We need a driverless pallet stacker for the central stores of a regional hospital authority. They buy by tender, and we should plan on 300 trucks a year. It has to pick up a standard 800 x 1200 pallet (EN 13698-1) from its short side off the floor, carry it through corridors shared with staff, and set it down on the floor or on a shelf. Rated load is 1.2 t with its centre 600 mm from the fork face. Forks must reach at least 1.8 m, and a full lift with the rated load should take under 25 s. Nothing may be fixed to walls or floors for finding the way, and anybody on the staff must be able to take over and walk it by hand.

The buildings set the limits: 950 mm wide, 2.6 m long, and 3.0 m high for the truck itself, forks up or down. The goods lift takes no more than 1.5 t of empty truck. Floors are dry and indoors, with lips of up to 5 mm and a few short 4% ramps where it may have to start laden. I want at least 5 km/h on the level and a laden stop within 2 m of seeing somebody. The tender calls for EN ISO 3691-4.

They already own 24 V chargers, so stay with 24 V. It should work five hours between charges, at about fifteen pallets an hour and driving half the time. Their own fitters will look after the trucks with hand tools, so whatever wears has to be easy to reach and available from ordinary catalogues.

# The design

## What the corridors and the pallet ask for

I estimate the truck at 1,320 kg with its battery and round this to 1,300 kg in the running cases, so 2,500 kg laden.

- Rolling at 2%: 2,500 · 9.81 · 0.02 = 490 N. A 4% ramp adds 981 N.
- Load moment about the mast: 11.8 kN · 0.70 m = 8.3 kNm.
- The pallet leaves two openings, each about 227 wide and 100 high. Forks 180 wide and 560 over both, with tops at 90, pass with 20 to spare at the outer blocks.

## Carrying 1.2 t inside 950 mm and 1.5 t

| Choice | Option | Result at the limits |
|---|---|---|
| Support | Counterweight, no legs | Load 0.8 m ahead of the front axle: 960 kg·m. With the truck's centre 0.7 m behind it, 1,370 kg only balances; a third in hand makes 1,830 kg. Too heavy |
| | Legs outside the pallet | 800 + two legs of 100 + clearance: over 1,000 wide. Too wide |
| | **Legs under the forks** | Chosen: 800 body width |
| Steering | Two driven wheels, steered by speed difference | The fixed rollers at the fork tips allow turning only about their own axle line, 1,685 away. It could only go straight |
| | **One steered drive wheel** | Chosen, ±90° |
| Lift | One fixed mast | About 2.4 m tall, always in the rear camera's view |
| | **Two stages with chains** | Chosen: 1,490 tall when lowered |

## Legs only 50 deep

The bogies take (1,330/1,685) · 11.8 = 9.3 kN of the load and an estimated 3.1 kN of the truck. That makes 12.4 kN, or 6.2 kN a leg. At the rear bulkhead, 1,200 from the bogie pin, a leg 180 wide and 50.8 deep sees 96 MPa. Under the mast it has narrowed to 100. There a welded sole of 8 keeps it near 120 MPa and makes it half as stiff again. The sole leaves 20 to the floor, and about 16 when the laden legs sag.

Each fork hangs on two S355 plates of 16, 70 deep where the throat radius ends: 5.9 kN · 588 / 25,900 mm³ = 134 MPa. The curve raises this to an estimated 160. The carriage plate ends above the forks, so no weld crosses the throat.

## Keeping the drive wheel on the floor

The truck stands on five points. With a rigid drive and rigid castors, tyre wear would lift the drive wheel off, so the castors are sprung: 344 N/mm each, pressed in 5, which gives 1.7 kN. They rise 7.8 and drop 4.7. Six shims of 1.5 over each castor come out one by one as the tyre wears. The bogies rock, so both rollers share the load.

## Drive and steering

| | Needed | Given |
|---|---|---|
| Start on 4%, laden | 1,471 N | 11.25 Nm · 23.9 · 0.92 / 0.115 m = 2,150 N |
| Level running | 490 N | 95 Nm / 0.115 m = 826 N, lasting |
| Turning the wheel on the spot | 0.6 · 8.5 kN · 70/4 mm = 89 Nm | 150 Nm, peak 300 |
| Stopping | 2 m | 16 Nm · 23.9 / 0.115 m = 3.3 kN: 1.05 m, plus 0.33 m for 0.2 s of reaction |

An upright 1.5 kW motor turns with the wheel. A 17:61 gear pair and a 6:40 bevel set give 23.9:1. The wheel's middle plane lies 78 from the axis of the case's neck, which therefore bends, so the case is ductile iron. A four-point slewing ring carries the unit.

## Lifting

Two rams of 40 raise the inner mast, and two leaf chains double the travel: 950 becomes 1,900. With about 120 kg of carriage and 120 kg of inner mast, the rams push (2 · 1,320 + 120) · 9.81 = 27 kN, which is 108 bar. The relief valve is set to 130, a fifth higher, for friction and the pipes. Eight litres a minute give 53 mm/s at the rams and 106 at the forks, so a full lift takes 18 s. It draws 2.4 of the tank's 3.5 litres. Each chain bears 6.5 kN of its 33: 5.1 times, where 5 is usual, so the carriage is to be weighed before release.

Buckling sets the rams' size. Raised, each stands 2,320 from foot to head: half of that is barrel, 60 by 5, and half bare ram. Hinged at both ends, this column gives way where tan a / a = −tan b / b, a and b being 1,160 · √(F/EI) for barrel and ram. That is at a = 1.14 and b = 1.85: F = 210,000 · 125,700 · 1.85² / 1,160² = 67 kN, or 4.1 times the 16.3 kN that a ram carries at 130 bar, where 3.5 times is usual. Rams of 35 in barrels of 55 would need 140 bar and a valve at 170, and would give way at 41 kN, only 2.5 times their 16.4.

## Finding the way, and seeing people

The lidar stands on an arch with its top at 2,570, above people and carried goods, and needs only the building's own walls. One safety scanner sits low in the front guard. A second looks down the path from the arch, for things that overhang. A camera looks over the lowered mast at the fork tips.

For manual use there is a sprung tiller. Lowered, its head would meet the arch from about 58° of swivel, so the electric steering reaches full lock at 55°.

## Pieces at 300 a year

This volume pays for casting patterns, forming tools and a few small moulds, but hardly for press tools.

| Pieces | Material | Process, and what it asks |
|---|---|---|
| Bulkheads, legs, mast ties, carriage | S355 | Cut from plate, some bent, welded; few thicknesses |
| Mast channels | S355 | Sawn to length; inner ones drilled |
| Fork skins, bay sides, arch | S235 | Cut and bent |
| Console, sensor housing | DC01 | Cut and bent |
| Skirt, gear case | Ductile iron | Sand-cast; draft, machined joints |
| Tiller arm | Aluminium A356 | Sand-cast round a core |
| Wheel shaft, hub, steel gears | 42CrMo4 | Turned; gears hobbed |
| Glands, pins, pulleys | C45 | Turned |
| Hood, cowl, side covers | ABS | Thermoformed, routed; open shapes |
| Tiller head shells | PA6-GF30 | Moulded; one shape serves front and back |

Motors, controllers, scanners, bearings, castors, rollers, chains and hydraulic pack are catalogue parts.

## Leads that move

The cylinders stand in the fixed mast, so no hydraulic hose moves with the lift. The traction leads hang in a free loop for ±90° of steering. One cable loop serves the carriage. The arch's thick tube is the duct for its cables, and the tiller cable runs through the hollow swivel shaft.

## Building and servicing it

1. Weld and paint the chassis; fit bogies and castors.
2. Bolt on the outer mast with its cylinders; lower in the inner mast and carriage.
3. Fit the controller plate, then slide in the drive as one unit from the front.
4. Add hydraulic pack, skirt and battery.
5. Fit tiller bearing, arch, tiller and covers; bleed and calibrate.

The drive wheel comes off with five screws. The cowl slides forward with tiller and arch in place. The battery rolls out to the right.

## Check against the brief

| Target | Verdict |
|---|---|
| 1.2 t at 600 | Legs and forks see at most 160 MPa, under half of S355's yield; chains and rams hold by the sums above. The mast's ties see up to 190 MPa; its channels, and fatigue at the welds, are to be worked out; proof and stability to be tested |
| Forks to 1.8 m, under 25 s | Met: 1,990; 18 s. It can serve a shelf only if the legs, 85 high at their rollers, can run in under it: to be asked of the buyer |
| Width 950 | Met when it drives itself: 844 over the console lamps. Walked by hand, about 940 with the tiller down at full lock, and about 945 if the tiller is turned on until it meets the arch |
| Length 2.6 m | Met: 2,273; about 2,365 with the tiller down |
| Height 3.0 m | Met: 2,570 lowered; 2,685 at the raised carriage |
| 1.5 t empty | 1,320 kg estimated; to be weighed |
| 5 km/h | Met: 6 |
| Start on 4% | Met, as short-time duty. Missed at a sharp crest: midway between the wheels it stands 1,685/4 · 0.04 = 17 mm high, and the laden legs leave 16, or 11 when the tyre has worn by the six shims' 9, so crests must be rounded over at least the 1,685 between the wheels, which halves the 17. Will the buyer round them? If not, the legs need more clearance, to be worked out |
| Stop in 2 m | Hood first, 1.4 m on the level and 1.8 m down a 4% ramp calculated; to be tested. The ramp leaves 0.3 s for scanner, controller and brake together; if they need more, it must go slower there. Forks first it has only obstacle sensors, so its control holds it to a creep |
| 5 mm lips | Travel and clearance met. Missed from a standstill: with two load rollers against a lip, the laden truck needs 2 · 3.1 kN · 0.53 = 3.3 kN and has 2.15, so it takes lips rolling, and its control backs it off for a run if it stops at one; that and the grip are to be tested |
| Five hours | About 5.2 kWh usable at an estimated 0.8 kW: 6.5 h; to be tested |
| 24 V, pallet, hand control | Met; whether the buyer's chargers suit a lead-acid battery of 270 Ah is still a question to him |
| No fixtures in the building | Navigation to be tested on site |
| EN ISO 3691-4 | Missed on the fork side, which no safety scanner covers: scanners that see past a carried pallet must be added; their place is to be worked out, and may cost width. The rest is to be tested. The model below has neither these scanners, nor higher legs for crests that stay sharp, nor a way to change the mast's pads and rollers in place, and all three hold up its release |
| Hand-tool service, catalogue wear parts | Met for drive wheel, castors, load rollers and battery. Pressed-in roller axles and bearings would need a press, so the rollers are sold with their bearings, and with the bogie out each axle slides free once two set screws are loosened. The mast's side pads are sawn from catalogue bronze bar, and a screw behind each takes up 2.5 mm of wear. Easy reach is missed for them and for the mast's rollers: new ones go in only with the inner mast lifted out, and the old rollers come off their stubs with a puller; a way to change both in place must be worked out before release |

Weak spots that stay open:

- **Roll stiffness.** Legs and castors give an estimated 90 kNm a radian. The raised load takes 2,500 · 9.81 · 1.6 m = 39 kNm of it away. The truck travels with its forks low, and above that the safety controller holds it to a creep, set by the stability test. If it fails there, the legs must be stiffer.
- **Lips under the castors.** 5 mm under both takes about 3 kN off a drive wheel that bears some 6 kN empty. Whether the rest still drives and brakes the truck is to be worked out; if not, the castors need softer springs, and the legs must make up the roll stiffness that this costs.
- **Braking grip.** Laden on a worn tyre, the brake needs a friction of 3.3/7.3 = 0.45. A wet floor won't give that, so the buyer must be asked to keep the truck off mopped floors until they are dry.
- **Sight at height.** With the forks up, the carriage blocks the camera, and the fork-tip sensors watch alone. Lest it push goods off a shelf, it lifts only after the camera has found the place free, from far enough back to see over the carried goods, which hide it close up; its view from there, up to the top shelf, is to be tested. Should it see too little, the arch needs a second camera, set higher.

design.py (build123d, millimetres) builds the pieces and their assembly, and ends with product, the parts list, where each made piece names the folder of its shop programs. Its other words: bodies: what moves as one, the first standing still; joins: how the copies of a body hold; joints: a tree, each at 0 in the pose drawn; stops: copies that meet at the end of a range; loops: pins that close a linkage; couples: gears, screws, belts and cables; rolls: how it runs on the floor; springs: their two ends; cables: drawn only; order: each copy with the way it comes from, and how far; show: about six seconds of the product at work; along: threaded on before the wire is fixed; carries: the load of its use; yearly: how many are made in a year; spec: the ratings, loads, sizes and flows of such a product; drives: what moves each axis; tools: tool points with their payload; unit: two parts of one bought reducer or screw; harnesses: wires and cables with their ends, holds and runs, cut to length. Part 1 of 6:

FILE: design.py
"""Driverless 1.2 t pallet stacker: tiller truck, two-stage mast and navigation arch.

x runs across the truck, y from the drive end to the fork tips, z up from the floor.
"""

import functools
import math
from contextlib import contextmanager

from build123d import *


# Stock plate and sheet. The cut edges of welded plates are broken 0.2 to 0.5 by hand before welding (ISO 13715); drawn square
T2, T3, T5, T6, T8, T10, T13, T16, T19, T25, T51 = 2.28, 3.04, 4.76, 6.35, 7.94, 9.53, 12.7, 15.88, 19.05, 25.4, 50.8
BEND_RADIUS = {T2: 3, T3: 4, T5: 6, T6: 8, T8: 12, T13: 30}
PITCH = {3: 0.5, 4: 0.7, 5: 0.8, 6: 1, 8: 1.25, 10: 1.5, 12: 1.75, 16: 2}
CLEAR = {3: 3.4, 4: 4.5, 5: 5.5, 6: 6.6, 8: 9, 10: 11, 12: 13.5, 16: 17.5}
CIRCLIP = {14: (1, 13.4, 2.1), 16: (1, 15.2, 2.2), 20: (1.2, 19, 2.6), 25: (1.2, 23.9, 3), 35: (1.5, 33, 3.9)}  # DIN 471: thickness, groove, width
KEY = {5: (5, 3, 16), 6: (6, 3.5, 20), 8: (7, 4, 40)}  # DIN 6885 by width: height, depth in the shaft, length
LEAD_IN, SAND_DRAFT = 0.5, 1.2
TAPER, NO_CONE = 0.1, (None, 0)  # 1:10, as on the shaft ends of DIN 1448
SEAL_BORE, SEAL_LEAD_IN = 54, 2  # H8 seat for an O-ring 50 x 2.4, and the length of its 14 degree lead-in
SEAT_FIT = 0.02  # bearing seats N7
PORT_PITCH = 1.5  # oil ports M12 to DIN 3852, for taper studs
SHIM = 0.5  # DIN 988, picked at assembly: one behind each taper roller cup sets both the bevel mesh and the bearing play
CLINCH = {3: (4.2, 5.5, 0), 4: (5.4, 7.9, 2), 5: (6.4, 8.7, 2), 6: (8.8, 11.1, 4.1)}  # self-clinching fasteners: hole, body, height
PANEL_HOLE = 22.3  # IEC 60947-5-1
UP, DOWN, RIGHT, LEFT, REAR, FRONT = (0, 0, 1), (0, 0, -1), (1, 0, 0), (-1, 0, 0), (0, 1, 0), (0, -1, 0)
SIDES = (1, -1)

# Chassis
HALF_WIDTH = 400
BAY_X = HALF_WIDTH - T8
BAY_TOP = 925
BAY_STEP = (306, 362)  # y: the wall swings out from the drive side to full width
WINDOW = (451, 663, 200, 886)  # battery window: y, y, z, z
JACK_HOLE = (525, 128)
DRIVE_SIDE_X = 369
COVER_X = DRIVE_SIDE_X + T10
FRONT_WALL_Y, REAR_WALL_Y = 425, 700  # outer faces of the two bulkheads
DUCT, REAR_DUCT = (-135, 135, 90, 155), (-115, 115, 90, 155)  # ways for hose and leads under the battery
TRACK = (770, 34, 28, 24, 70)  # roller track under the battery: length, width, height, roller, pitch
TRACK_SPREAD, TRACK_SCREWS = 70, [(x, 0) for x in (-315, -35, 315)]
FLOOR_TOP = WINDOW[2] - TRACK[2]
FLOOR_Z = FLOOR_TOP - T13
BATTERY_DUCT = (255, 350, 836, 894)
CHEEK_END = 765
CLEARANCE = 28
BRIDGE_Z, BRIDGE_FRONT = 900, 150
BRIDGE_TOP = BRIDGE_Z + T8
ARCH_NOTCH = (322, 156, 294)  # x, y, y
LEDGE = (40, 25, 110, 380)  # width, height, y, y
CARRIER_BOLTS = [(s * (DRIVE_SIDE_X - 24), y) for s in SIDES for y in (130, 205, 280)]
CASTOR_X, CASTOR_Y, CASTOR_HEIGHT, CASTOR_TRAIL = 255, 300, 190, 30
CASTOR_D, CASTOR_WIDTH = 150, 50
CASTOR_BOLTS = [(u, v) for u in (-52.5, 52.5) for v in (-70, 70)]
# The castors are sprung: each bears 1.7 kN as it stands and 4.4 kN at its upper stop, so a worn drive tyre keeps 5.2 kN empty and 7.3 kN laden.
# Castors and legs each give 45 kN m a radian against rolling; the raised load takes 40 away.
CASTOR_PIVOT, CASTOR_PEG, CASTOR_SWING = (-60, CASTOR_D / 2), 42, (-3, 5)  # the wheel drops 4.7 and rises 7.8
CASTOR_SPRING_X, CASTOR_SPRING = 45, (16, 32, 71)  # bore, outside, fitted length; ISO 10243, 76 free, 172 N/mm
CASTOR_HEAD = CASTOR_HEIGHT - 17.05
CASTOR_SEAT = CASTOR_HEAD - 8 - CASTOR_SPRING[2]
CASTOR_SHIMS, CASTOR_SHIM = 6, 1.52

# Skirt and scanner guard
SKIRT_FRONT, SKIRT_REAR, SKIRT_WALL = -15, 112, 12
SKIRT_PLAN = [(292, SKIRT_FRONT, 50), (HALF_WIDTH - 2, 38, 50), (HALF_WIDTH, SKIRT_REAR)]
SKIRT_PROFILE = [(-30, 47), (SKIRT_REAR, 40), (SKIRT_REAR, 320), (52, 316, 40), (-30, 214)]
SKIRT_BOLTS = [(88, z) for z in (80, 145, 210)]
SKIRT_SEAT_X = COVER_X + T3  # the cast cheeks stand clear of the chassis, and shims fill the gap
GUARD_HALF, GUARD_FRONT, GUARD_BOTTOM, GUARD_TOP, GUARD_RIM = 280, -178, 50, 166, 16
GUARD_SAG = SKIRT_FRONT - GUARD_FRONT
GUARD_RADIUS = round((GUARD_HALF**2 + GUARD_SAG**2) / (2 * GUARD_SAG))
GUARD_CENTRE = GUARD_FRONT + GUARD_RADIUS
GUARD_DECK = GUARD_TOP - GUARD_RIM / 2 - 1
GUARD_ANGLE = 58  # each side of the centre line
GUARD_WINDOW = (-20, 20, 88, 140)
GUARD_LUG_X, GUARD_LUG_WIDTH, GUARD_BOLT_Z = 215, 50, (85, 135)
GUARD_BOLTS = [(s * GUARD_LUG_X, z) for s in SIDES for z in GUARD_BOLT_Z]
SPOT_FACE_D, SPOT_FACE_DEPTH = 20, 1.5  # under their heads, inside the skirt
GUARD_SEAT_Y = SKIRT_FRONT + SKIRT_WALL - SPOT_FACE_DEPTH
SCANNER_Y, SCANNER_Z = -96, 84
SCANNER = (102, 104, 86, 94, 152)  # width, depth, height of the body, head diameter, whole height
SCANNER_SCREWS = [(u, v) for u in (-35, 35) for v in (-25, 25)]
SCANNER_PLUG_Z = 24
BRACKET_BOLTS = [(s * 40, 205) for s in SIDES]

# Hood, cowl and covers
SKIN_WALL, COVER_WALL, SEAM, RIM_GAP = 4, 3, 3, 0.2
COWL_POST, COVER_POST, LID_HEIGHT = 80, 18, 44
COWL_TOP, COWL_REAR = BRIDGE_TOP + COWL_POST + SKIN_WALL, 335
SKIN_PROFILE = [(12, 230), (10, 600, 1500), (40, 845, 150), (68, 962, 22), (190, COWL_TOP, 150), (322, COWL_TOP, 20), (370, 944)]  # y, z, radius
SKIN_ROWS = [(0, 0, 0), (60, 0, 0), (120, 0, 0), (170, 0, 0), (205, 0, 0), (230, 0, 0), (252, 1.5, 0.5), (274, 5, 2), (296, 11, 5), (318, 22, 9), (340, 36, 15), (365, 53, 23), (390, 70, 32)]  # x, set back, drop
HOOD_BOTTOM, HOOD_TOP, HOOD_STEP_X, HOOD_STEP_Z = 256, 834, 245, 784
HOOD_SCREW_X, HOOD_SCREW_Z = 207, 800
HOOD_PANEL = [(14, 230), (7, 600, 1500), (36, 845)]  # y, z, radius: the raised middle, which runs out toward the skirt
HOOD_FLANK = [(178, 0), (306, 58)]  # x, y: the slope that bounds it at each side
HOOD_BRACKET_SCREWS = [(0, BRIDGE_FRONT + y) for y in (14, 34)]
FLAP_HALF, FLAP_REAR, FLAP_BOTTOM = 89, 200, 880
KEY_POD = (-170, 899, 104, 72, 26)  # x, z, width, height, depth
KEY_POD_ROUND = COVER_WALL / 2  # inside, between its floor and wall
DISPLAY = (178, 124, 96, 56)  # x, y, cut-out
ISOLATOR = (-190, 218)
DISH_DEPTH, DISH_SLOPE, DISPLAY_DISH, ISOLATOR_DISH = 4.5, 10, (141, 95, 25), 106  # the hollows round display and isolator, by their rims
COWL_SPLIT = 284  # the cowl parts behind the tiller and slides off forward, with arch and tiller in place
COWL_SCREWS, COWL_BACK_SCREWS = ([(s * x, y) for s in SIDES] for x, y in ((130, 264), (200, 306)))
COVER_DEPTH = COVER_POST + COVER_WALL
COVER_RIM = [(75, 38, 24), (243, 38, 30), (304, 82, 30), (304, 962, 24), (134, 962, 40), (75, 640, 900)]  # y, z, radius
COVER_BEVELS = (3, 3, 3, 12, 40, 40)  # how far each edge of the face stands inside the rim
COVER_SCREWS = [(262, 213), (262, 904)]
VENT_REAR, VENT_WIDTH, VENT_RISE = 274, 9, 8
VENTS = [(190 + 3.4 * k, 682 + 17.5 * k) for k in range(11)] + [(172, 285 + 21 * k) for k in range(4)]  # y of the front end, z
AIR_WINDOWS = [(185, 280, 672, 768), (168, 280, 288, 328)]  # in the drive sides, behind the louvres
LID = (HALF_WIDTH - 1, COWL_REAR + SEAM, REAR_WALL_Y - 22)  # half width, y, y
LID_SHOULDER = (45, 18)  # width and height of the low rim at each side
HINGE_X, HINGE_PIN, LID_RANGE = 200, (LID[2] + 6, 6), 60  # y and height of the lid's hinge pins
HINGE_SCREWS = [(s * 33, REAR_WALL_Y - T19 / 2) for s in SIDES]
LEAF_SCREWS = [(s * 14, -26) for s in SIDES]

# Legs, bogies and forks
FORK_X, FORK_WIDTH, FORK_HEIGHT, FORK_TOP = 190, 180, 60, 90  # EN 13698-1 pallet
FORK_FACE, FORK_LENGTH, FORK_NOSE = 945, 1150, 45
FORK_TIP = FORK_FACE + FORK_LENGTH
FORK_ROOT = FORK_FACE - T16
LEG_HALF, LEG_ROOT_HALF, LEG_HEAD_HALF, LEG_SLOT_HALF = 50, 90, 72, 50
LEG_SOLE = (LEG_HALF - 6, 470, 1740)  # half width, y, y
BOGIE_Y, BOGIE_HALF, BOGIE_STOP, BOGIE_ROCK = 1900, 55, 28, 15  # a bogie follows any step that the legs clear; its stop only keeps it from turning over
ROLLER_D, ROLLER_WIDTH = 85, 75
BOGIE_PIN_Z = CLEARANCE + 24
BOGIE_PLATE_X = ROLLER_WIDTH / 2 + 2
FORK_WINDOWS = [(BOGIE_Y - BOGIE_HALF - 22, BOGIE_Y - BOGIE_HALF + 22), (BOGIE_Y + 25, BOGIE_Y + 140)]
CARRIAGE_HALF, CARRIAGE_TOP = 365, 785
HEEL_TOP, RIB_TOP, RIB_END, RIB_X, CARRIAGE_ANCHOR_Z = 505, 400, 1690, 120, 200
HEEL_BACK, HEEL_BOTTOM, HEEL_RADIUS = 807, 20, 55
FORK_SEAM, FORK_TAIL = 1000, 860  # y: the fork's channel begins, and its top runs on between heel and rib
NOSE_HEIGHT, TIP_SENSOR_X, BARREL_SENSOR = 46, 50, 35  # M12 x 1 barrel sensors, by their length
CONDUIT = (8, 1, 1055)  # in each fork, for the tip sensor's lead: outside, wall, length
CONDUIT_X, CONDUIT_Z = FORK_X - FORK_WIDTH / 2 + T6 + CONDUIT[0] / 2, 71

# Mast
CHANNEL = (101, 45, 15)  # depth, flange, wall
MAST_Y, OUTER_X, MAST_STEP = 843, 360, 50
INNER_X, HEEL_X = OUTER_X - MAST_STEP, OUTER_X - 2 * MAST_STEP
MAST_FRONT, MAST_REAR = MAST_Y - CHANNEL[0] / 2, MAST_Y + CHANNEL[0] / 2
MAST_BOTTOM, OUTER_TOP, INNER_TOP = 40, 1460, 1465
STROKE = 950
MAST_ROLLER_Z = (82, 460)
MAST_ROLLER = (35, 70.7, 22)  # picked from 70.1, 70.4 and 70.7 to suit the channel
TIE_HEIGHT, TIE_Z = 71, (345, 700, 1257)
MAST_BOLT_X = (-240, -180, 180, 240)
FOOT_Z = CLEARANCE + T51
FOOT_TOP = FOOT_Z + T16
SHELF_Z, SHELF_FRONT, SHELF_REAR = TIE_Z[2], REAR_WALL_Y + T13, 776
INNER_TIE = (290, 150, 230)  # half width, z, z
CHAIN_X, PULLEY_Z, CHAIN_RADIUS = 187, 1405, 40
CHAIN_SLOT, CHAIN_PIN_Z = 8.2, 91  # in the anchor, for the end link of an ISO 4347 LH 1023 chain
ANCHOR_BOLTS = [(u, 742) for u in (-22, 22)]
RAM_X, RAM_Y, RAM_D = 322, 757, 40
RAM_LEAD_IN = (2, 15)  # length and angle of the ground cone that takes the gland's seals, once its bush has centred them
CYLINDER_WAY = 67.4  # the cylinders pass the ties with room for their welds and to align themselves
BARREL = (60, 5, 1100)  # outside, wall, length
SCREEN_CLIPS = [(s * 342, z) for s in SIDES for z in (982, 1176)]
LASHING_LUG = (40, 44, 864, 1380)  # reach, height, y, z
MAST_SCREEN = (364, 935, 1254, 4)  # half width, z, z, thickness
HEIGHT_ENCODER = (240, 1152)  # x, z
DRAW_WIRE, RISER_HOLE = (265, 749), (55, 736)  # x, y
REAR_SENSOR_Z = 235
APRON_Z = 150  # lower edge of the carriage plate, clear of the forks
PALLET_SENSOR, SENSOR_BOX_Z = (-60, FORK_ROOT - 18), 192
LOOP_REACH, LOOP_DROP = 95, 65  # from the corner of a loop bracket to its clamp
LOOP_X, LOOP_Y, LOOP_BRACKET_Z = (60, -50), FORK_ROOT - LOOP_REACH, 490  # fixed and moving leg of the carriage's cable loop
LOOP_SCREWS = [(T10 / 2, y) for y in (8, 27)]
BLOCK, BLOCK_PORT_X, PORT_Z = (80, 40, 50), 22, 26  # distributor
BLOCK_SCREWS = [(s * 30, 0) for s in SIDES]
PIPE = (10, 1.5, 25, 70)  # outside, wall, bend radius, rise
ELBOW_REACH, FITTING_HEIGHT, PIPE_SOCKET = 18, 20, 10

# Turned pieces: (diameter, length) from z = 0 upward; grooves are (z, width, diameter); a cone is (diameter, z) at its large end
ROLLER_AXLE = dict(steps=[(19.95, 98)])
BOGIE_PIN = dict(steps=[(19.95, 2 * LEG_HEAD_HALF)])
ROLLER_STUB = dict(steps=[(19.9, 10), (44, 5), (35.02, 26)], bores=[(8.5, 30), (24, 11)], grooves=[(37, 1.6, 33)])
SIDE_PAD = dict(steps=[(23.95, 12)])  # sawn from drawn bronze bar of 24, its edges filed
PAD_PROUD = 3.5  # set between 1 and 6 by the screw behind the pad
PULLEY = dict(steps=[(94, 30)], bores=[(28, 30)], grooves=[(5, 20, 2 * CHAIN_RADIUS - 15)])
PULLEY_PIN = dict(steps=[(32, 4), (24.95, 62)], grooves=[(60.6, 1.3, 23.9)])
CHAIN_ANCHOR = dict(steps=[(16, 70), (28, 30)], grooves=[(66, 4, 13)])
CYLINDER_FOOT = dict(steps=[(60, 40), (53, 5), (49.8, 5)], bores=[(0, 22.8), (22, 27.2)])  # the middle step is the groove for the weld, and the spigot backs it; the oil bore's floor is flat, over the screw's hole
CYLINDER_COLLAR = dict(steps=[(66, 52)], bores=[(60.2, 10), (50.5, 30), (SEAL_BORE, 12)])
GLAND_THREAD = (52, 1.5)
BLEED_X, BLEED_Z = -CYLINDER_COLLAR["steps"][0][0] / 2, 14  # in the collar, between the barrel's end and the gland's thread
GLAND = dict(steps=[(49.45, 26), (52, 24), (SEAL_BORE - 0.1, 12), (64, 32)], bores=[(44, 30), (40.4, 64)], grooves=[(53, 3.2, 50), (46, 4, 49.5)], recesses=[(75, 7, 48), (86, 5, 48)])
PISTON = dict(steps=[(49.45, 20), (48, 105)], bores=[(20, 14), (13.5, 16), (40.1, 95)])
CROWN_HUB = 44
HUB_SEAT, HUB_THREAD = 29.4, (20, 1.5)  # the nut, at 200 N m, draws the hub on with 60 kN: the cone then carries 570 N m, and the brake gives 383
WHEEL_SHAFT = dict(steps=[(HUB_THREAD[0], 28), (HUB_SEAT, 44), (30.02, 34.25), (38, 21.75), (32.05, CROWN_HUB), (30.02, 23.25)], grooves=[(24, 4, 17.7)], cone=(HUB_SEAT, 72))
WHEEL_HUB = dict(steps=[(49.9, 30), (100, 16)], bores=[(HUB_SEAT, 46)], cone=(HUB_SEAT, 46))
CROWN_SPACER = dict(steps=[(38, 6)], bores=[(30.2, 6)])
PINION_SPACER = dict(steps=[(27, 31)], bores=[(20.2, 31)])
GEAR_SPACER = dict(steps=[(27, 5)], bores=[(20.2, 5)])
CASE_COVER = dict(steps=[(80, 6), (127.9, 8), (152, 10)], bores=[(62 - SEAT_FIT, 17.25 + SHIM), (52, 1.75), (0, 4.5)], grooves=[(7.8, 3.2, 124)])
MOTOR_PINION = dict(steps=[(38, 21)], bores=[(14, 21)])
REDUCTION_GEAR = dict(steps=[(32, 6), (126, 17)], bores=[(20, 23)])
RING_GEAR = dict(steps=[(205, 8), (261, 22), (205, 2), (164.95, 4)], bores=[(160, 36)])  # the last step centres the slewing ring
STEERING_PINION = dict(steps=[(57, 25)], bores=[(20, 25)])
TILLER_HOUSING = dict(steps=[(92, 8), (60, 47)], bores=[(47 - SEAT_FIT, 12), (41, 31), (47 - SEAT_FIT, 12)])
FRICTION_DISC = dict(steps=[(66, 6.2)], bores=[(60.2, 4), (48, 2.2)])
TILLER_SHAFT = dict(steps=[(25.01, 94), (31, 12.5)], bores=[(16, 106.5)], grooves=[(3.7, 1.3, 23.9)])
TILLER_GEAR = dict(steps=[(46, 12), (63, 10)], bores=[(25.1, 22)])
TILLER_SPACER = dict(steps=[(31, 12)], bores=[(25.2, 12)])
TILLER_KEY, SENSOR_PIN = (25, 16), 2  # seat diameter and z; diameter of the cross pin
SENSOR_GEAR = dict(steps=[(27, 12), (63, 10)], bores=[(6.1, 22)])
TILT_PIN = dict(steps=[(24, 3), (15.95, 122)], grooves=[(120.6, 1.1, 15.2)])

# Drive unit, about the steering axis
STEER_Y, STEER_RANGE = 215, 90
WHEEL_D, WHEEL_WIDTH = 230, 70
AXLE_Z = WHEEL_D / 2
DRIVE_TEETH = (2, 17, 61)
BEVEL_TEETH = (6, 40)
STEER_TEETH = (3, 17, 85)
PINION_X = DRIVE_TEETH[0] * sum(DRIVE_TEETH[1:]) / 2
STEER_MOTOR_X = -STEER_TEETH[0] * sum(STEER_TEETH[1:]) / 2
AXLE_BEARING, PINION_BEARING, AXLE_SEAL = (30, 62, 17.25, 16, 14), (20, 47, 15.25, 14, 12), (30, 47, 7)  # 30206 and 30204 as d, D, T, B, C; DIN 3760
HUB_X, AXLE_SEAT_X, CROWN_X, CASE_FACE_X, CASE_REGISTER = -48, 15, 54, 118, 128
REGISTER_DEPTH, CASE_LEAD_IN = 9, (2, 30)  # depth and angle of the cones that take the cover's O-ring and the shaft seal
PINION_SEAT_Z, CASE_FLOOR, CASE_TOP = 186, 248, 285
DRUM_R, NECK_R, TUB_R, LOBE_R = 76, 37, 103, 81
NECK_TOP, NECK_FILLETS = CASE_FLOOR - 13, (4, 8)  # radii at the drum and under the tub
LOBE_WALL = 15  # leaves 3 round the reduction gear
DRAIN, FILLER_Z = (0, -53), 268  # the oil stands up to the filler, so that the upper gears dip
BREATHER, BREATHER_THREAD = (139, 0), (8, 1)  # in the lid, between the ring gear's teeth and the wall of the case
LID_TOP = CASE_TOP + T13
RING_Z = LID_TOP + 32
SLEWING_RING = (165, 210, 260, 28)  # bore, ball circle, outside, height of each ring
CARRIER_Z = RING_Z + SLEWING_RING[3] + 2
CARRIER_TOP = CARRIER_Z + T25
CARRIER = (DRIVE_SIDE_X - 3, 70, 384)  # half width, y, y
MOTOR_D, MOTOR_HEIGHT, MOTOR_PILOT = 150, 235, 70
MOTOR_PINION_Z, STEER_PINION_Z = 255, 304
BRAKE = (126, 48)  # 16 N m is 3.3 kN at the tyre: 13% of the laden weight, and 1.1 m from 6 km/h
DOWEL, DOWEL_SLIP, DOWEL_SLOT = 10, 10.03, 12  # pin, its slip fit, and the length of the slot for the second of a pair
STEER_STOP = (148, 129.5, 30)  # radius, angle from the lobe, diameter; met 3 degrees beyond the range
STEER_MOTOR_BOLTS = [(u, v) for u in (-28, 28) for v in (-48, 48)]
STEER_MOTOR_DOWELS = [(0, s * 49) for s in SIDES]
PACK_X, PACK_Y, PACK_OUTLET = 245, 205, (-85, 105)
TANK_HEIGHT, TANK_SCREWS = 196, [(u, v) for u in (-54, 54) for v in (-54, 54)]
PACK_BOLTS = [(u, v) for u in (-76, 76) for v in (-36, 36)]

# Tiller
SWIVEL_Y, TILT_Y, TILT_Z = 230, 208, 1025
SWIVEL_RANGE, TILT_RANGE = 90, 78
FULL_LOCK = 55  # the steering controller turns the wheel 90 degrees at this swivel, where the lowered head is still clear of the arch
TURRET_R, TURRET_Z = 76, BRIDGE_TOP + 58
TURRET_TOP = TURRET_Z + T10
SWIVEL_STOP_R, SWIVEL_STOP_D, SWIVEL_LUG = 62, 20, 16
TILLER_TEETH = (1.5, 40)
TILLER_SENSOR_Y = SWIVEL_Y + TILLER_TEETH[0] * TILLER_TEETH[1]
SENSOR_LEAD_HOLE = (-75, TILLER_SENSOR_Y)
TILLER_CHEEK_X = 46
ARM_ROWS = [(-30, 45, -43, 37), (0, 45, -43, 38), (30, 45, -41, 38), (75, 43, -38, 35), (140, 42, -43, 30), (215, 42, -50, 26)]  # z, half width, y, y
ARM_WALL, ARM_ROOM_HALF, ARM_HEEL = 6, 30, 14
HEAD_AT, HEAD_LEAN = (0, -10, 192), 22
SPIGOT = (63.6, 50, 112)  # outside, bore, length
SHELL_DEPTH, SHELL_WALL, SHELL_DRAFT = 35, 3, 3  # in the notches, cavity and core shut on each other at this draft
YOKE_OUTLINE = [(42, 0), (42, 112, 45), (208, 158, 80), (217, 276, 15), (183, 276, 15), (178, 186, 52), (0, 150, 400)]
POD_OUTLINE = [(0, 150.6, 400), (177.4, 186.5, 51.5), (180.2, 238, 3), (158, 238, 3), (154, 204, 30), (46, 184, 22), (44, 274, 20)]
YOKE_SCREW_Z, POD_SCREW_Z = (25, 95), (185, 222)
YOKE_POSTS = [(s * x, z) for s in SIDES for x, z in ((130, 156.3), (197.1, 232))]
GROMMET_Z = 158.3  # where yoke and pod meet
GRIP_Z, GRIP_D, GRIP_HALF, THROTTLE_D = 254, 26, 208, 30
GRIP_SCREWS = [(s * 14, GRIP_Z) for s in SIDES]
SPRING_X, SPRING_FOOT, SPRING_HEAD = -9, (-17, -15), (-8, 160)  # y, z from the tilt pin
DRIVE_ZONE, CAM_X, CAM_R, SWITCH_SEAT = (14, 66), 20, 26, 42  # outside this zone of tilt the truck brakes
SWITCH_FACE, SWITCH_LEAD_X = CAM_R + 1.5, 7
BELLY_ANGLE, BELLY_STEM = 30, 35  # the belly switch's plunger lies within 30 degrees of level all through the drive zone
KEYPAD = [(212, 0), (280, 0), (284, 47, 14), (258, 47, 20), (230, 5), (212, 5)]  # along the head, and height over the pod's back
KEYPAD_WIDTH, KEYPAD_STEM = 56, (20, 246)  # its stem, by diameter and place
TILLER_KEYS = {"horn": (0, 11), "lift": (13, 29), "lower": (-13, 29)}  # across and up the keypad's slope

# Arch and console
THICK_TUBE, THIN_TUBE = (42.4, 2.6), (21.3, 2)
THICK_Y, THIN_Y = (267, 430), (172, 365)  # at the foot, above the sweep
ARCH_FOOT, ARCH_SWEEP, ARCH_KNEE, ARCH_TOP = 780, (1060, 1330), 1850, 2252
ARCH_SHOULDER_X, ARCH_RADIUS = 279, 210  # of the outer face
ARCH_BOLTS = [(214, 810), (214, 875)]
WEB_BOTTOM, CROWN_START = 1200, 2075
CONSOLE_FRONT, CONSOLE_REAR, CONSOLE_BOTTOM, CONSOLE_TOP = 280, 452, 1490, 1727
CONSOLE_FLOOR, CONSOLE_BACK_HALF, CONSOLE_LIP = CONSOLE_BOTTOM + T2, 324, 19
CONSOLE_SCREWS = [(x, z) for x in (-290, 0, 290) for z in (CONSOLE_BOTTOM + 12, CONSOLE_TOP - 12)]
SCREEN = (-181, 1612, 172, 132)  # x, z, width, height
SCREEN_SCREWS = [(u, v) for u in (-80, 80) for v in (-50, 50)]
BUTTON_Y, STOP_Z, AMBER_Z = 328, 1550, 1676
TUBE_HOLE, TUBE_HOLE_Z, CROWN_HOLE_X = 25, (1600, 1665), 36  # cable ways
HEAD_PLATE_Z = ARCH_TOP + T3
HEAD_PLATE_TOP = HEAD_PLATE_Z + T8
POST_Y, POST_TUBE, POST_TOP = 462, (76.1, 2.9), 2420
LIDAR_Y, LIDAR_D = 432, 146
LIDAR_SCREWS = [(-55, 0), (55, 0), (0, -55)]
SPOT = (215, 2302, 132, 96, 56)  # y of the lens, z, width, height, depth
SPOT_TILT, SPOT_SWING = 30, 10  # it marks the floor 4 m ahead, and is set between 2.7 and 6.3 m
SPOT_SCREWS, SPOT_BRACKET_HALF = [(70, -30), (70, -52)], 35  # pivot and clamp screw, behind and below the lens
SPOT_BOLTS, SPOT_LEAD_HOLE, SPOT_LEAD_D = [(s * 20, 385) for s in SIDES], (46, 500), 16
HOUSING_HALF, HOUSING_AT, HOUSING_LEAN = 60, (0, 415, 2003), 45
HOUSING_FRONT = (50, 163)  # depth, height
HOUSING_SIDE = [(540, 1984, 20), (602, 2040, 40), (602, 2135, 60), (510, HEAD_PLATE_Z), (458, HEAD_PLATE_Z), (458, 2204, 5)]  # y, z, radius
CURTAIN_AT = (0, 56, 86)  # the tilted scanner's base, from the housing's lower front edge
VISOR_HALF, VISOR_REAR, VISOR_Z = HOUSING_HALF + COVER_WALL + 0.6, 96, 225
VISOR_SCREWS = [(y, VISOR_Z + 12) for y in (64, 86)]
CAMERA_Y, CAMERA_Z, CAMERA_TILT = 574, 2090, 35  # it looks down over the mast, at the fork tips and the pallet beyond them

# Electrics
BATTERY = (790, 208, 630)
BATTERY_X, BATTERY_Y = BATTERY[0] / 2 - BAY_X, (WINDOW[0] + WINDOW[1]) / 2
BATTERY_SOCKET = (-80, 43)  # x, y from the battery's middle: far from the lead's clamp, so that the plug comes out on a slack bow
BATTERY_TOP = WINDOW[2] + BATTERY[2]
BATTERY_GUIDE = (120, 13, 60, 1.5)  # length, height, length and tip of the lead-in
BATTERY_GUIDE_X, BATTERY_GUIDE_Z = 20 - BAY_X, (WINDOW[2] + BATTERY_TOP) / 2
KEEPER_X, KEEPER = 190, (60, 8, 80)  # leg, wall, length
KEEPER_HOLE, KEEPER_Z = 28, BATTERY_TOP + 2
KEEPER_SCREWS = [(s * 27, 35) for s in SIDES]
LATCH_THREAD, LATCH_PIN = (20, 1.5), 12
PANEL = (364, 400, 830)  # half width, z, z
PANEL_Y = FRONT_WALL_Y - T6
PANEL_SCREWS = [(-345, 810), (235, 810), (-140, 420), (45, 700), (345, 700), (-345, 700)]
UNITS = {  # x, z, width, height, depth on the controller plate
    "Safety controller": (-250, 510, 180, 100, 45),
    "Traction controller": (-40, 485, 136, 150, 52),
    "Pump controller": (125, 485, 136, 150, 52),
    "Main contactor": (238, 485, 56, 110, 52),
    "Fuse box": (318, 485, 84, 130, 52),
    "Steering controller": (-200, 775, 130, 70, 42),
    "Converter": (-20, 775, 110, 70, 42),
    "Distributor": (90, 775, 80, 70, 42),
    "Horn": (180, 775, 70, 70, 36),
}
BRANCH_FUSES, FUSE_BLADES = [(s * 22, 22) for s in SIDES], [(s * 4.05, 0) for s in SIDES]  # mini blade fuses to ISO 8820-3
TERMINAL_HEIGHT, PLUS_Z, MINUS_Z, OUTPUT_Z = 60, 480, 440, 535
BAR_WIDTH, LUG, MOUNT_HEIGHT = 20, 2, 6
PLUS_BAR, MINUS_BAR, FUSE_BAR = (-80, 85, 224), (0, 165, 335), (252, 298)  # x of the terminals
OUTPUTS = {"Traction controller": (-70, -40, -10), "Pump controller": (125, 160), "Fuse box": (298, 335)}
LOOM_Z, LOOM_RAIL = 650, (-300, 300, 30)  # x, x, stand-off
TIE_TONGUES = {"encoder": -186, "brake": -95, "sensor": 15, "pump": 155}  # x
CLAMPS = {"Cable clamp": (21, 20), "Lead clamp": (20, 35), "Hose clamp": (15, 24), "Loop clamp": (5.5, 20)}  # bore, stand-off
MOTOR_CLAMP = (-40, 20)  # x and height over the rail
LEAD_CLAMP, HOSE_CLAMP = (302, 402), (95, 457)  # x, y
ARCH_CABLE_D = 7.4
CONSOLE_UNITS = {"Computer": (175, 372, 170, 110, 55), "Network switch": (-205, 388, 130, 76, 40)}  # x, y, width, depth, height
AERIAL, AERIAL_STUD = (-250, 395), (12, 1)  # x, y on the console's top; thread
BOARD_X, BOARD_Y, BOARD, BOARD_POST = -20, 372, (130, 90, 1.6), 10
BOARD_HOLES = [(u, v) for u in (-60, 60) for v in (-40, 40)]


# ---------------------------------------------------------------- sketching and features

CUT, KEEP = Mode.SUBTRACT, Mode.INTERSECT


def level(z):
    return Plane.XY.offset(z)


def side(x):
    """Sketch in y and z; extrudes toward +x."""
    return Plane.YZ.offset(x)


def across(y):
    """Sketch in x and z; extrudes toward the drive end."""
    return Plane.XZ.offset(-y)


def facing(at, way):
    """A place whose z axis points this way."""
    return Plane(origin=at, x_dir=(0, 1, 0) if abs(Vector(way).X) > 0.9 else (1, 0, 0), z_dir=way).location


def polar(radius, angles, centre=(0, 0)):
    return [(centre[0] + radius * math.cos(math.radians(a)), centre[1] + radius * math.sin(math.radians(a))) for a in angles]


def rect(u0, u1, v0, v1, radius=0):
    return [(u0, v0, radius), (u1, v0, radius), (u1, v1, radius), (u0, v1, radius)]


def centred(width, height, radius=0, at=(0, 0)):
    return rect(at[0] - width / 2, at[0] + width / 2, at[1] - height / 2, at[1] + height / 2, radius)


def both_sides(half):
    """An outline from its right half."""
    return half + [(-p[0], *p[1:]) for p in reversed(half) if p[0]]


def contour(corners, radii, closed=True):
    """Straight lines through the corners, each rounded to its radius."""
    stretches = []
    for k, (corner, radius) in enumerate(zip(corners, radii)):
        back, on = ((corners[n % len(corners)] - corner).normalized() for n in (k - 1, k + 1))
        if radius:
            half = math.radians(back.get_angle(on)) / 2
            crown = corner + (back + on).normalized() * (radius / math.sin(half) - radius)
            stretches.append([corner + back * radius / math.tan(half), crown, corner + on * radius / math.tan(half)])
        else:
            stretches.append([corner])
    edges = []
    for k, stretch in enumerate(stretches):
        if len(stretch) == 3:
            edges.append(Edge.make_three_point_arc(*stretch))
        if closed or k + 1 < len(stretches):
            edges.append(Edge.make_line(stretch[-1], stretches[(k + 1) % len(stretches)][0]))
    return Wire(edges)


def outline(plane, points):
    """A sketch through corners (u, v) or (u, v, radius)."""
    with BuildSketch(plane) as sketch:
        add(Face(contour([Vector(*p[:2]) for p in points], [sum(p[2:]) for p in points])))
    return sketch.sketch


def inset(points, by, closed=True):
    """The same corners with every edge moved to its left; by is one distance, or one for each edge."""
    by = by if isinstance(by, (list, tuple)) else [by] * len(points)
    corners, moved = [Vector(*p[:2]) for p in points], []
    for k, corner in enumerate(corners):
        come, go = (corner - corners[k - 1]).normalized(), (corners[(k + 1) % len(corners)] - corner).normalized()
        if not closed and k in (0, len(corners) - 1):
            come = go = come if k else go
        turn, radius = come.cross(go).Z, sum(points[k][2:])
        shift = (go * by[k - 1] - come * by[k]) / turn if abs(turn) > 1e-9 else Vector(-go.Y, go.X) * by[k]
        moved.append(((corner + shift).X, (corner + shift).Y, radius and max(radius - math.copysign(1, turn) * min(by[k - 1], by[k]), 0.6)))
    return moved


def pad(plane, points, depth, mode=Mode.ADD):
    extrude(outline(plane, points), amount=depth, dir=plane.z_dir, mode=mode)


def discs(plane, d, centres, depth, mode=Mode.ADD):
    with BuildSketch(plane) as sketch:
        with Locations(*centres):
            Circle(d / 2)
    extrude(sketch.sketch, amount=depth, dir=plane.z_dir, mode=mode)


def disc(plane, d, depth, mode=Mode.ADD):
    discs(plane, d, [(0, 0)], depth, mode)


def holes(plane, d, centres, depth):
    discs(plane, d, centres, depth, CUT)


def swing_slot(plane, pivot, radius, swing, pin, width, depth):
    """The slot in a swinging piece whose ends meet a fixed pin at the two ends of the swing."""
    spare = math.degrees((width - pin) / 2 / radius)
    a, b = (Vector(p) for p in polar(radius, (spare - swing[1], -spare - swing[0]), pivot))
    with BuildSketch(plane) as slot:
        SlotCenterPoint((a + b) / 2, b, width)
    extrude(slot.sketch, amount=depth, dir=plane.z_dir, mode=CUT)


def fold(plane, points, thickness, width):
    """Bent sheet: the points follow one face, and the metal lies to their left."""
    face = [points[0]]
    for a, b, c in zip(points, points[1:], points[2:]):
        outside = (Vector(*b) - Vector(*a)).cross(Vector(*c) - Vector(*b)).Z > 0
        face.append((*b, BEND_RADIUS[thickness] + thickness * outside))
    face.append(points[-1])
    pad(plane, face + inset(face, thickness, closed=False)[::-1], width)


def spin(profile, place=Location(), mode=Mode.ADD):
    """Revolves (radius, z) about the z axis of a place."""
    revolve(outline(Plane(place * Plane.XZ.location), profile), axis=Axis.Z.located(place), mode=mode)


def flank(steps, way, cone=NO_CONE):
    """(radius, z) along a stepped outside (way 1) or bore (way -1), with a lead-in on each open edge; screw-size bores are only deburred."""
    points, z = [], 0
    for k, (d, length) in enumerate(steps):
        for end, inward, n in ((z, 1, k - 1), (z + length, -1, k + 1)):
            exposed = (way > 0 or d > CLEAR[12]) and (not 0 <= n < len(steps) or way * (d - steps[n][0]) > 4 * LEAD_IN)
            corner = [(d / 2 - way * LEAD_IN, end), (d / 2, end + inward * (SEAL_LEAD_IN if d == SEAL_BORE else LEAD_IN))][::inward] if exposed else [(d / 2, end)]
            points += [(r - TAPER / 2 * abs(height - cone[1]) * (d == cone[0]), height) for r, height in corner]
        z += length
    return points


def length_of(sizes, steps=None):
    return sum(length for _, length in sizes["steps"][:steps])


def turn(steps, bores=None, grooves=(), recesses=(), cone=NO_CONE):
    spin(flank(steps, 1, cone) + flank(bores or [(0, sum(length for _, length in steps))], -1, cone)[::-1])
    for z, width, d in grooves:
        spin(rect(d / 2, max(steps)[0], z, z + width), mode=CUT)
    for z, width, d in recesses:
        disc(level(z), d, width, CUT)


def cut_teeth(module, teeth, z, width):
    """20 degree involute teeth, one of them on +x, thinned by 0.05 module for backlash."""
    pitch = module * teeth / 2
    base, root, tip = pitch * math.cos(math.radians(20)), pitch - 1.25 * module, pitch + 1.3 * module

    def involute(r):
        angle = math.acos(min(base / r, 1))
        return math.tan(angle) - angle

    def point(r, tooth, hand):
        angle = 2 * math.pi * tooth / teeth + hand * ((math.pi / 2 - 0.05) / teeth + involute(pitch) - involute(r))
        return r * math.cos(angle), r * math.sin(angle)

    start = max(base, root)
    with BuildSketch() as gap:
        with BuildLine():
            for tooth, hand in ((0, 1), (1, -1)):
                ThreePointArc(*(point(r, tooth, hand) for r in (start, (start + tip) / 2, tip)))
                if root < start:
                    Line(point(root, tooth, hand), point(start, tooth, hand))
            for r in (root, tip):
                Line(point(r, 0, 1), point(r, 1, -1))
        make_face()
    with BuildSketch(level(z)) as gaps:
        with PolarLocations(0, teeth):
            add(gap.sketch)
    extrude(gaps.sketch, amount=width, dir=UP, mode=CUT)


def keyway_reach(d, width):
    return d / 2 + KEY[width][0] - KEY[width][1] + 0.3


def cut_keyway(d, width, length):
    pad(Plane.XY, rect(0, keyway_reach(d, width), -width / 2, width / 2), length, CUT)


def cut_keyseat(d, width, z):
    with BuildSketch(side(d / 2 - KEY[width][1])) as seat:
        with Locations((0, z)):
            SlotOverall(KEY[width][2], width, rotation=90)
    extrude(seat.sketch, amount=width, dir=RIGHT, mode=CUT)


def threads(plane, d, centres, depth, male=False, pitch=None):
    """Threads that start on a plane, as the product lists them."""
    return [{"male": male, "d": d, "pitch": pitch or PITCH[d], "from": tuple(plane.from_local_coords((*c, 0))), "to": tuple(plane.from_local_coords((*c, depth)))} for c in centres]


def tap(listed):
    for thread in listed:
        run = Vector(thread["to"]) - Vector(thread["from"])
        disc(Plane(origin=thread["from"], z_dir=run), thread["d"], run.length, Mode.ADD if thread["male"] else CUT)


def plate(plane, points, thickness, drilled=(), windows=()):
    """A flat piece with (diameter, centres) holes and cut-outs."""
    with BuildPart() as piece:
        pad(plane, points, thickness)
        for window in windows:
            pad(plane, window, thickness, CUT)
        for d, centres in drilled:
            holes(plane, d, centres, thickness)
    return piece.part


def turned(sizes):
    with BuildPart() as piece:
        turn(**sizes)
    return piece.part


def rod(d, length):
    with BuildPart() as piece:
        disc(Plane.XY, d, length)
    return piece.part


def sleeve(bore, outside, length):
    with BuildPart() as piece:
        spin(rect(bore / 2, outside / 2, 0, length))
    return piece.part


def mirrored(piece):
    with BuildPart() as other:
        add(mirror(piece, about=Plane.YZ, mode=Mode.PRIVATE))
    return other.part


# ---------------------------------------------------------------- places that several pieces share


def on_skin(stretch, x, y=None, z=None, profile=SKIN_PROFILE):
    """The plane that touches a straight stretch of the hood's profile, facing outward."""
    a, b = (Vector(x, *p[:2]) for p in profile[stretch : stretch + 2])
    run = b - a
    return Plane(origin=a + run * ((y - a.Y) / run.Y if z is None else (z - a.Z) / run.Z), x_dir=RIGHT, z_dir=(0, -run.Z, run.Y))


HOOD_SEATS = [on_skin(1, s * HOOD_SCREW_X, z=HOOD_SCREW_Z, profile=HOOD_PANEL) for s in SIDES]
KEY_SEAT = on_skin(2, KEY_POD[0], z=KEY_POD[1])
DISPLAY_SEAT = on_skin(3, DISPLAY[0], y=DISPLAY[1])
DISPLAY_FLOOR = DISPLAY_SEAT.offset(-DISH_DEPTH)
DISPLAY_HOLE = centred(*DISPLAY[2:], 6, tuple(DISPLAY_FLOOR.origin))
STRAP_SEAT = on_skin(3, 0, y=115).offset(-SKIN_WALL - COVER_WALL - 0.05)
AXLE = facing((0, 0, AXLE_Z), RIGHT)
STACK_BOLTS = polar(92.5, range(60, 301, 48))
STACK_DOWELS = polar(92.5, (84, 276))
LOBE_BOLTS = polar(73, (-28, 28), (PINION_X, 0))
RING_BOLTS = polar(120, range(30, 360, 60))
RING_DOWELS = polar(120, (60, 240))
MOTOR_BOLTS = polar(50, range(45, 360, 90))
BRAKE_BOLTS = polar(56, (90, 210, 330))
ENCODER_BOLTS = polar(35, (0, 180))
COVER_BOLTS = polar(70, range(0, 360, 60))
RETAINER_BOLTS = polar(30, (60, 180, 300))
WHEEL_BOLTS = polar(38, range(36, 360, 72))
STEER_STOPS = polar(STEER_STOP[0], (STEER_STOP[1], -STEER_STOP[1]))
HOUSING_BOLTS = polar(38, range(45, 360, 90))
SWIVEL_STOP_ANGLE = SWIVEL_RANGE + 2 * math.degrees(math.asin(SWIVEL_STOP_D / 2 / SWIVEL_STOP_R))
SWIVEL_STOPS = polar(SWIVEL_STOP_R, [-90 + s * SWIVEL_STOP_ANGLE for s in SIDES], (0, SWIVEL_Y))
SPANNER_HOLES = polar(28, (90, 270))
DRAG_PLUNGERS = polar(28.5, (50, 90))
HEAD = Pos(HEAD_AT) * Rot(HEAD_LEAN, 0, 0)
HOUSING = Pos(HOUSING_AT) * Rot(HOUSING_LEAN, 0, 0)
BELLY = facing((0, GRIP_Z, 0), (0, *polar(1, [BELLY_ANGLE])[0]))
LEAF_SEAT = Plane(origin=(0, LID[2], 0), x_dir=RIGHT, z_dir=(0, 1, 1))  # the battery lid's rear slope
CASTOR_PLATE = centred(135, 170, 12)
BOX_SCREWS = [(s * 17, s * 17) for s in SIDES]
SENSOR_SCREWS = [(0, v) for v in (-70, 70)]
ENCODER_SCREWS = [(u, 0) for u in (-22, 22)]
PALLET_SCREWS = [(u, 0) for u in (-10, 10)]
CAMERA = Pos(0, CAMERA_Y, CAMERA_Z) * Rot(-CAMERA_TILT, 0, 0)
CAMERA_SCREWS = [(0, v) for v in (-14, 14)]
LAMP = Pos(0, *SPOT[:2]) * Rot(SPOT_TILT, 0, 0)


def moved(points, u, v):
    return [(p[0] + u, p[1] + v, *p[2:]) for p in points]


def unit_screws(name):
    """The flange holes of a unit on the controller plate, from its middle."""
    width, height = UNITS[name][2:4]
    return [(s * (width / 2 - 8), s * (height / 2 + 7)) for s in SIDES]


def console_screws(name):
    width, depth = CONSOLE_UNITS[name][2:4]
    return [(s * (width / 2 - 12), s * (depth / 2 - 12)) for s in SIDES]


# ---------------------------------------------------------------- hood, cowl, covers and skirt


@functools.cache
def skin(wall=0.0):
    """The body under hood and cowl, lofted across the truck; with a wall, the room inside it."""
    rows = [(-x, *rest) for x, *rest in SKIN_ROWS[:0:-1]] + SKIN_ROWS
    sections = []
    for k, (x, back, drop) in enumerate(rows):
        a, b = rows[max(k - 1, 0)], rows[min(k + 1, len(rows) - 1)]
        front, top = (wall * math.hypot(1, (b[n] - a[n]) / (b[0] - a[0])) for n in (1, 2))
        points = [(p[0] + back * (1, 1, 1, 1, 0.5, 0, 0)[n], p[1] - drop * (n > 2), *p[2:]) for n, p in enumerate(SKIN_PROFILE)]
        points.append((SKIN_PROFILE[-1][0], SKIN_PROFILE[0][1]))
        points = inset(points, [-front] * 3 + [-top] * 3 + [wall] * 2)
        sections.append(contour([Vector(x, *p[:2]) for p in points], [p[2] for p in points]))
    return Solid.make_loft(sections)


def hood_edge(gap):
    """The hood's outline from the front, or the cowl's lower edge a seam away from it."""
    half = [(HALF_WIDTH + 20, HOOD_BOTTOM - 40), (HALF_WIDTH + 20, HOOD_STEP_Z), (HOOD_STEP_X, HOOD_STEP_Z, 9), (HOOD_STEP_X, HOOD_TOP, 6)]
    return inset(both_sides(half), -gap)


def flap_edge(gap):
    return rect(-FLAP_HALF - gap, FLAP_HALF + gap, FLAP_BOTTOM - gap, COWL_TOP + 60, 22 + gap)


def flap_plan():
    return rect(-FLAP_HALF - SEAM, FLAP_HALF + SEAM, 0, FLAP_REAR + SEAM, 4)

def arch_notches():
    return [rect(*sorted((s * ARCH_NOTCH[0], s * (HALF_WIDTH + 20))), *ARCH_NOTCH[1:], 10) for s in SIDES]


def turret_gate():
    return rect(-TURRET_R - 2.5, TURRET_R + 2.5, SWIVEL_Y - 12, COWL_REAR, 10)


def cowl_back_plan():
    return both_sides([(TURRET_R - 1, SWIVEL_Y + 36), (TURRET_R - 1, COWL_SPLIT + 3, 9), (COVER_X - 0.5, COWL_SPLIT + 3), (COVER_X - 0.5, COWL_REAR)])


def cowl_skin(wall=0.0):
    """The skin with the hollows for display and isolator."""
    floor, slope = -DISH_DEPTH - wall, DISH_SLOPE / DISH_DEPTH
    rim = ISOLATOR_DISH / 2 + wall * math.hypot(1, slope)
    with BuildPart() as body:
        add(skin(wall))
        add(tray(-DISPLAY_SEAT, centred(*DISPLAY_DISH), [DISH_SLOPE] * 4, DISH_DEPTH, -wall, 3), mode=CUT)
        spin([(0, floor), (rim + slope * floor, floor, 3 + wall), (rim + slope * 8, 8), (0, 8)], Pos(*ISOLATOR, COWL_TOP), CUT)
    return body.part


def hood_skin(wall=0.0):
    """The skin with the raised middle panel."""
    with BuildPart() as body:
        pad(side(-HALF_WIDTH), inset(HOOD_PANEL, -wall, closed=False) + [(60, HOOD_PANEL[-1][1]), (60, HOOD_PANEL[0][1])], 2 * HALF_WIDTH)
        pad(level(HOOD_BOTTOM), inset(both_sides(HOOD_FLANK), wall), HOOD_TOP + 8 - HOOD_BOTTOM, KEEP)
        fillet([e for e in body.edges() if e.bounding_box().size.Z > 1 and e.center().Y < HOOD_PANEL[-1][0]], 24 - wall)
        add(skin(wall))
    return body.part


def make_hood():
    with BuildPart() as hood:
        add(hood_skin())
        pad(level(HOOD_BOTTOM), rect(-COVER_X + 0.5, COVER_X - 0.5, 0, 200), 700, KEEP)
        pad(across(200), hood_edge(0), 200, KEEP)
        add(hood_skin(SKIN_WALL), mode=CUT)
        for seat in HOOD_SEATS:
            disc(seat.offset(2), CLEAR[6], -10, CUT)
    return hood.part


def make_cowl():
    with BuildPart() as cowl:
        add(cowl_skin())
        pad(level(HOOD_STEP_Z), rect(-COVER_X + 0.5, COVER_X - 0.5, 0, COWL_SPLIT - 1), 300, KEEP)
        add(cowl_skin(SKIN_WALL), mode=CUT)
        pad(across(200), hood_edge(SEAM), 200, CUT)
        pad(across(FLAP_REAR - 20), flap_edge(SEAM), 250, CUT)
        pad(level(BRIDGE_Z + 50), flap_plan(), 70, CUT)
        holes(level(BRIDGE_Z), 2 * TURRET_R + 4, [(0, SWIVEL_Y)], 120)
        for notch in [turret_gate(), *arch_notches()]:
            pad(level(BRIDGE_Z), notch, 120, CUT)
        pad(across(100), centred(KEY_POD[2] - 6, KEY_POD[3] - 6, 24, KEY_POD[:2]), 100, CUT)
        pad(level(BRIDGE_Z + 50), DISPLAY_HOLE, 70, CUT)
        holes(level(BRIDGE_Z), PANEL_HOLE, [ISOLATOR], 120)
        holes(level(BRIDGE_Z), CLEAR[6], COWL_SCREWS, 120)
    return cowl.part


def make_cowl_back():
    """Closes the cowl behind the tiller and the arch's legs"""
    with BuildPart() as back:
        add(skin())
        pad(level(BRIDGE_Z), cowl_back_plan(), 120, KEEP)
        add(skin(SKIN_WALL), mode=CUT)
        holes(level(BRIDGE_Z), 2 * TURRET_R + 4, [(0, SWIVEL_Y)], 120)
        for notch in arch_notches():
            pad(level(BRIDGE_Z), notch, 120, CUT)
        holes(level(BRIDGE_Z), CLEAR[6], COWL_BACK_SCREWS, 120)
    return back.part


def make_tiller_flap():
    with BuildPart() as flap:
        add(skin())
        pad(across(FLAP_REAR), flap_edge(0), 250, KEEP)
        add(skin(SKIN_WALL), mode=CUT)
        holes(level(BRIDGE_Z), 2 * TURRET_R + 4, [(0, SWIVEL_Y)], 120)
    return flap.part


def make_flap_strap():
    """Bonded under flap and cowl, across both seams"""
    return plate(Plane.XY, centred(2 * FLAP_HALF + 32, 50, 5), COVER_WALL)


KEY_RIM = Plane(origin=(0, 0, 0), x_dir=RIGHT, z_dir=(0, KEY_SEAT.z_dir.Z, -KEY_SEAT.z_dir.Y)).offset(-1.6)


def key_cup(wall=0.0):
    _, _, width, height, depth = KEY_POD
    with BuildPart() as cup:
        extrude(outline(level(-15), inset(centred(width - 7, height - 7, 23.5), wall)), amount=15 + depth + COVER_WALL - wall, taper=1)
        fillet(cup.faces().sort_by(Axis.Z)[-1].edges(), KEY_POD_ROUND + COVER_WALL - wall)
    return cup.part


def key_pod_body():
    with BuildPart() as body:
        add(key_cup())
        split(bisect_by=KEY_RIM)
        extrude(outline(KEY_RIM, centred(KEY_POD[2] + 4, KEY_POD[3] + 4, 28)), amount=1.5, dir=UP)
    return body.part


def make_key_pod():
    """The recess that shields the key; its rim lies on the cowl's slope."""
    with BuildPart() as pod:
        add(key_pod_body())
        add(key_cup(COVER_WALL), mode=CUT)
        disc(level(KEY_POD[4]), PANEL_HOLE, COVER_WALL, CUT)
    return pod.part


def tray(plane, rim, bevels, depth, wall, radius):
    """The body of a formed cover: a rim, sloping sides and a flat face with a rounded edge; with a wall, its tool."""
    def section(height):
        return outline(plane.offset(height), inset(rim, [b * height / depth + wall * math.hypot(1, b / depth) for b in bevels]))

    with BuildPart() as body:
        loft([section(-8), section(depth - wall)], ruled=True)
        fillet(body.faces().sort_by(Axis(plane.origin, plane.z_dir))[-1].edges(), radius - wall)
    return body.part


def side_cover_body(wall=0.0):
    return tray(Plane.YZ, COVER_RIM, COVER_BEVELS, COVER_DEPTH, wall, 13)


def vent_slots():
    """The middle line of each louvre slot."""
    return [((y, z), (VENT_REAR, z + VENT_RISE * (VENT_REAR - y) / 100)) for y, z in VENTS]


def skirt_notch():
    return rect(0, SKIRT_REAR + 1, -40, SKIRT_PROFILE[2][1] + 1, 5)


@functools.cache
def make_side_cover_right():
    with BuildPart() as cover:
        add(side_cover_body())
        split(bisect_by=side(RIM_GAP))
        add(side_cover_body(COVER_WALL), mode=CUT)
        pad(Plane.YZ, skirt_notch(), 30, CUT)
        with BuildSketch(Plane.YZ):
            for a, b in vent_slots():
                SlotCenterPoint(((a[0] + b[0]) / 2, (a[1] + b[1]) / 2), b, VENT_WIDTH)
        extrude(amount=30, mode=CUT)
        holes(Plane.YZ, CLEAR[6], COVER_SCREWS, 30)
    return cover.part


def make_side_cover_left():
    return mirrored(make_side_cover_right())


def battery_lid_body(wall=0.0):
    (width, height), half = LID_SHOULDER, LID[0]
    step = [(half + 20, -20), (half + 20, height), (half - width, height, 12), (half - width - 24, LID_HEIGHT, 18)]
    with BuildPart() as body:
        add(tray(Plane.XY, both_sides([(half, LID[1], 30), (half, LID[2], 70)]), (27, 60, 27, 8), 60, wall, 14))
        pad(across(REAR_WALL_Y), inset(both_sides(step), wall), REAR_WALL_Y - COWL_SPLIT, KEEP)
        crest = [e for e in body.edges() if e.bounding_box().min.Z > 0 and e.bounding_box().size.Y < 100 or abs(e.center().X) > half - 20 and abs(e.center().Z - height + wall) < 0.01]
        fillet(crest, 10 - wall)
    return body.part


def make_battery_lid():
    with BuildPart() as lid:
        add(battery_lid_body())
        split(bisect_by=level(RIM_GAP))
        add(battery_lid_body(SKIN_WALL), mode=CUT)
        for s in SIDES:
            holes(LEAF_SEAT.offset(1), CLEAR[6], moved(LEAF_SCREWS, s * HINGE_X, 0), -SKIN_WALL - 2)
    return lid.part


def skirt_body():
    with BuildPart() as body:
        pad(Plane.XY, both_sides(SKIRT_PLAN), 400)
        pad(side(-HALF_WIDTH - 10), SKIRT_PROFILE, 2 * HALF_WIDTH + 20, KEEP)
        crest = [e for e in body.edges() if e.bounding_box().min.Z > 200 and e.center().Y < SKIRT_REAR - 1 and (abs(e.center().X) > 1 or e.center().Y < SKIRT_FRONT + 1)]
        fillet(crest, 12)
    return body.part


def skirt_room(rear=SKIRT_REAR):
    """The inside of the skirt, and the seat that the hood stands in."""
    inner = SKIRT_SEAT_X
    seat = [(x, SKIN_PROFILE[0][0] + back - 2.5) for x, back, _ in SKIN_ROWS[5:-1]]
    with BuildPart() as room:
        pad(level(20), both_sides([(288, SKIRT_FRONT + SKIRT_WALL, 40), (inner, 44, 30), (inner, rear)]), 320)
        pad(side(-HALF_WIDTH), [(-20, 20), (rear, 20), (rear, HOOD_BOTTOM), (90, HOOD_BOTTOM), (90, 243), (14, 243, 8), (-20, 202)], 2 * HALF_WIDTH, KEEP)
        pad(level(HOOD_BOTTOM - 0.3), both_sides(seat + [(inner, 71), (inner, rear)]), 85)
        pad(level(230), both_sides([(285, 30, 30), (inner - 14, 82, 10), (inner - 14, rear)]), 40)
    return room.part


def make_skirt():
    with BuildPart() as skirt:
        add(skirt_body())
        add(skirt_room(), mode=CUT)
        face = across(SKIRT_FRONT)
        holes(face, CLEAR[10], GUARD_BOLTS, -SKIRT_WALL)
        holes(across(GUARD_SEAT_Y), SPOT_FACE_D, GUARD_BOLTS, -SPOT_FACE_DEPTH)
        holes(face, 6, BRACKET_BOLTS, -SKIRT_WALL)
        holes(face, TUBE_HOLE, [(0, SCANNER_Z + SCANNER_PLUG_Z)], -SKIRT_WALL)
        for s in SIDES:
            holes(side(s * SKIRT_SEAT_X), 8, SKIRT_BOLTS, s * 15)
    return skirt.part


def make_skirt_shim():
    """Picked from 1.5 to 4.8 thick, to suit the casting"""
    (y, low), *_, (_, high) = SKIRT_BOLTS
    return plate(Plane.YZ, rect(y - 16, y + 16, low - 16, high + 16, 4), T3, [(CLEAR[10], SKIRT_BOLTS)])


def guard_arc(radius):
    return polar(radius, (-90 - GUARD_ANGLE, -90, -90 + GUARD_ANGLE))


def make_guard_wall():
    with BuildPart() as wall:
        section = outline(Plane.XZ.rotated((0, 0, -90 - GUARD_ANGLE)), rect(GUARD_RADIUS - T6, GUARD_RADIUS, GUARD_BOTTOM, GUARD_TOP - GUARD_RIM))
        revolve(section, axis=Axis.Z, revolution_arc=2 * GUARD_ANGLE)
        pad(Plane.XZ, rect(*GUARD_WINDOW, 16), GUARD_RADIUS + 1, CUT)
    return wall.part


def make_guard_rim():
    with BuildPart() as rim:
        with BuildSketch(Plane.XZ.rotated((0, 0, -90 - GUARD_ANGLE))):
            with Locations((GUARD_RADIUS - GUARD_RIM / 2, 0)):
                Circle(GUARD_RIM / 2)
        revolve(axis=Axis.Z, revolution_arc=2 * GUARD_ANGLE)
    return rim.part


def make_guard_top():
    back, arc = SKIRT_FRONT - GUARD_CENTRE, guard_arc(GUARD_RADIUS - GUARD_RIM)
    with BuildPart() as top:
        with BuildSketch():
            with BuildLine():
                ThreePointArc(*arc)
                Polyline(arc[2], (arc[2][0], back), (arc[0][0], back), arc[0])
            make_face()
        extrude(amount=T6)
        pad(Plane.XY, rect(-60, 60, SCANNER_Y - GUARD_CENTRE - 55, back + 50, 45), T6, CUT)
    return top.part


def make_guard_lug():
    return plate(Plane.XZ, rect(-GUARD_LUG_WIDTH / 2, GUARD_LUG_WIDTH / 2, GUARD_BOTTOM + 10, GUARD_DECK), T13, [(10, [(0, z) for z in GUARD_BOLT_Z])])


def make_scanner_bracket():
    """Shelf, back and roof round the front scanner."""
    back, roof = SKIRT_FRONT - SCANNER_Y, SCANNER[4] + 2 + T3
    with BuildPart() as bracket:
        fold(side(-55), [(-50, -T3), (back, -T3), (back, roof), (-50, roof)], T3, 110)
        pad(level(-10), both_sides([(55, -50, 50), (55, back + 5)]), 200, KEEP)
        holes(Plane.XY, CLEAR[5], SCANNER_SCREWS, -T3)
        holes(across(back), CLEAR[6], moved(BRACKET_BOLTS, 0, -SCANNER_Z), T3)
        holes(across(back), TUBE_HOLE, [(0, SCANNER_PLUG_Z)], T3)
    return bracket.part
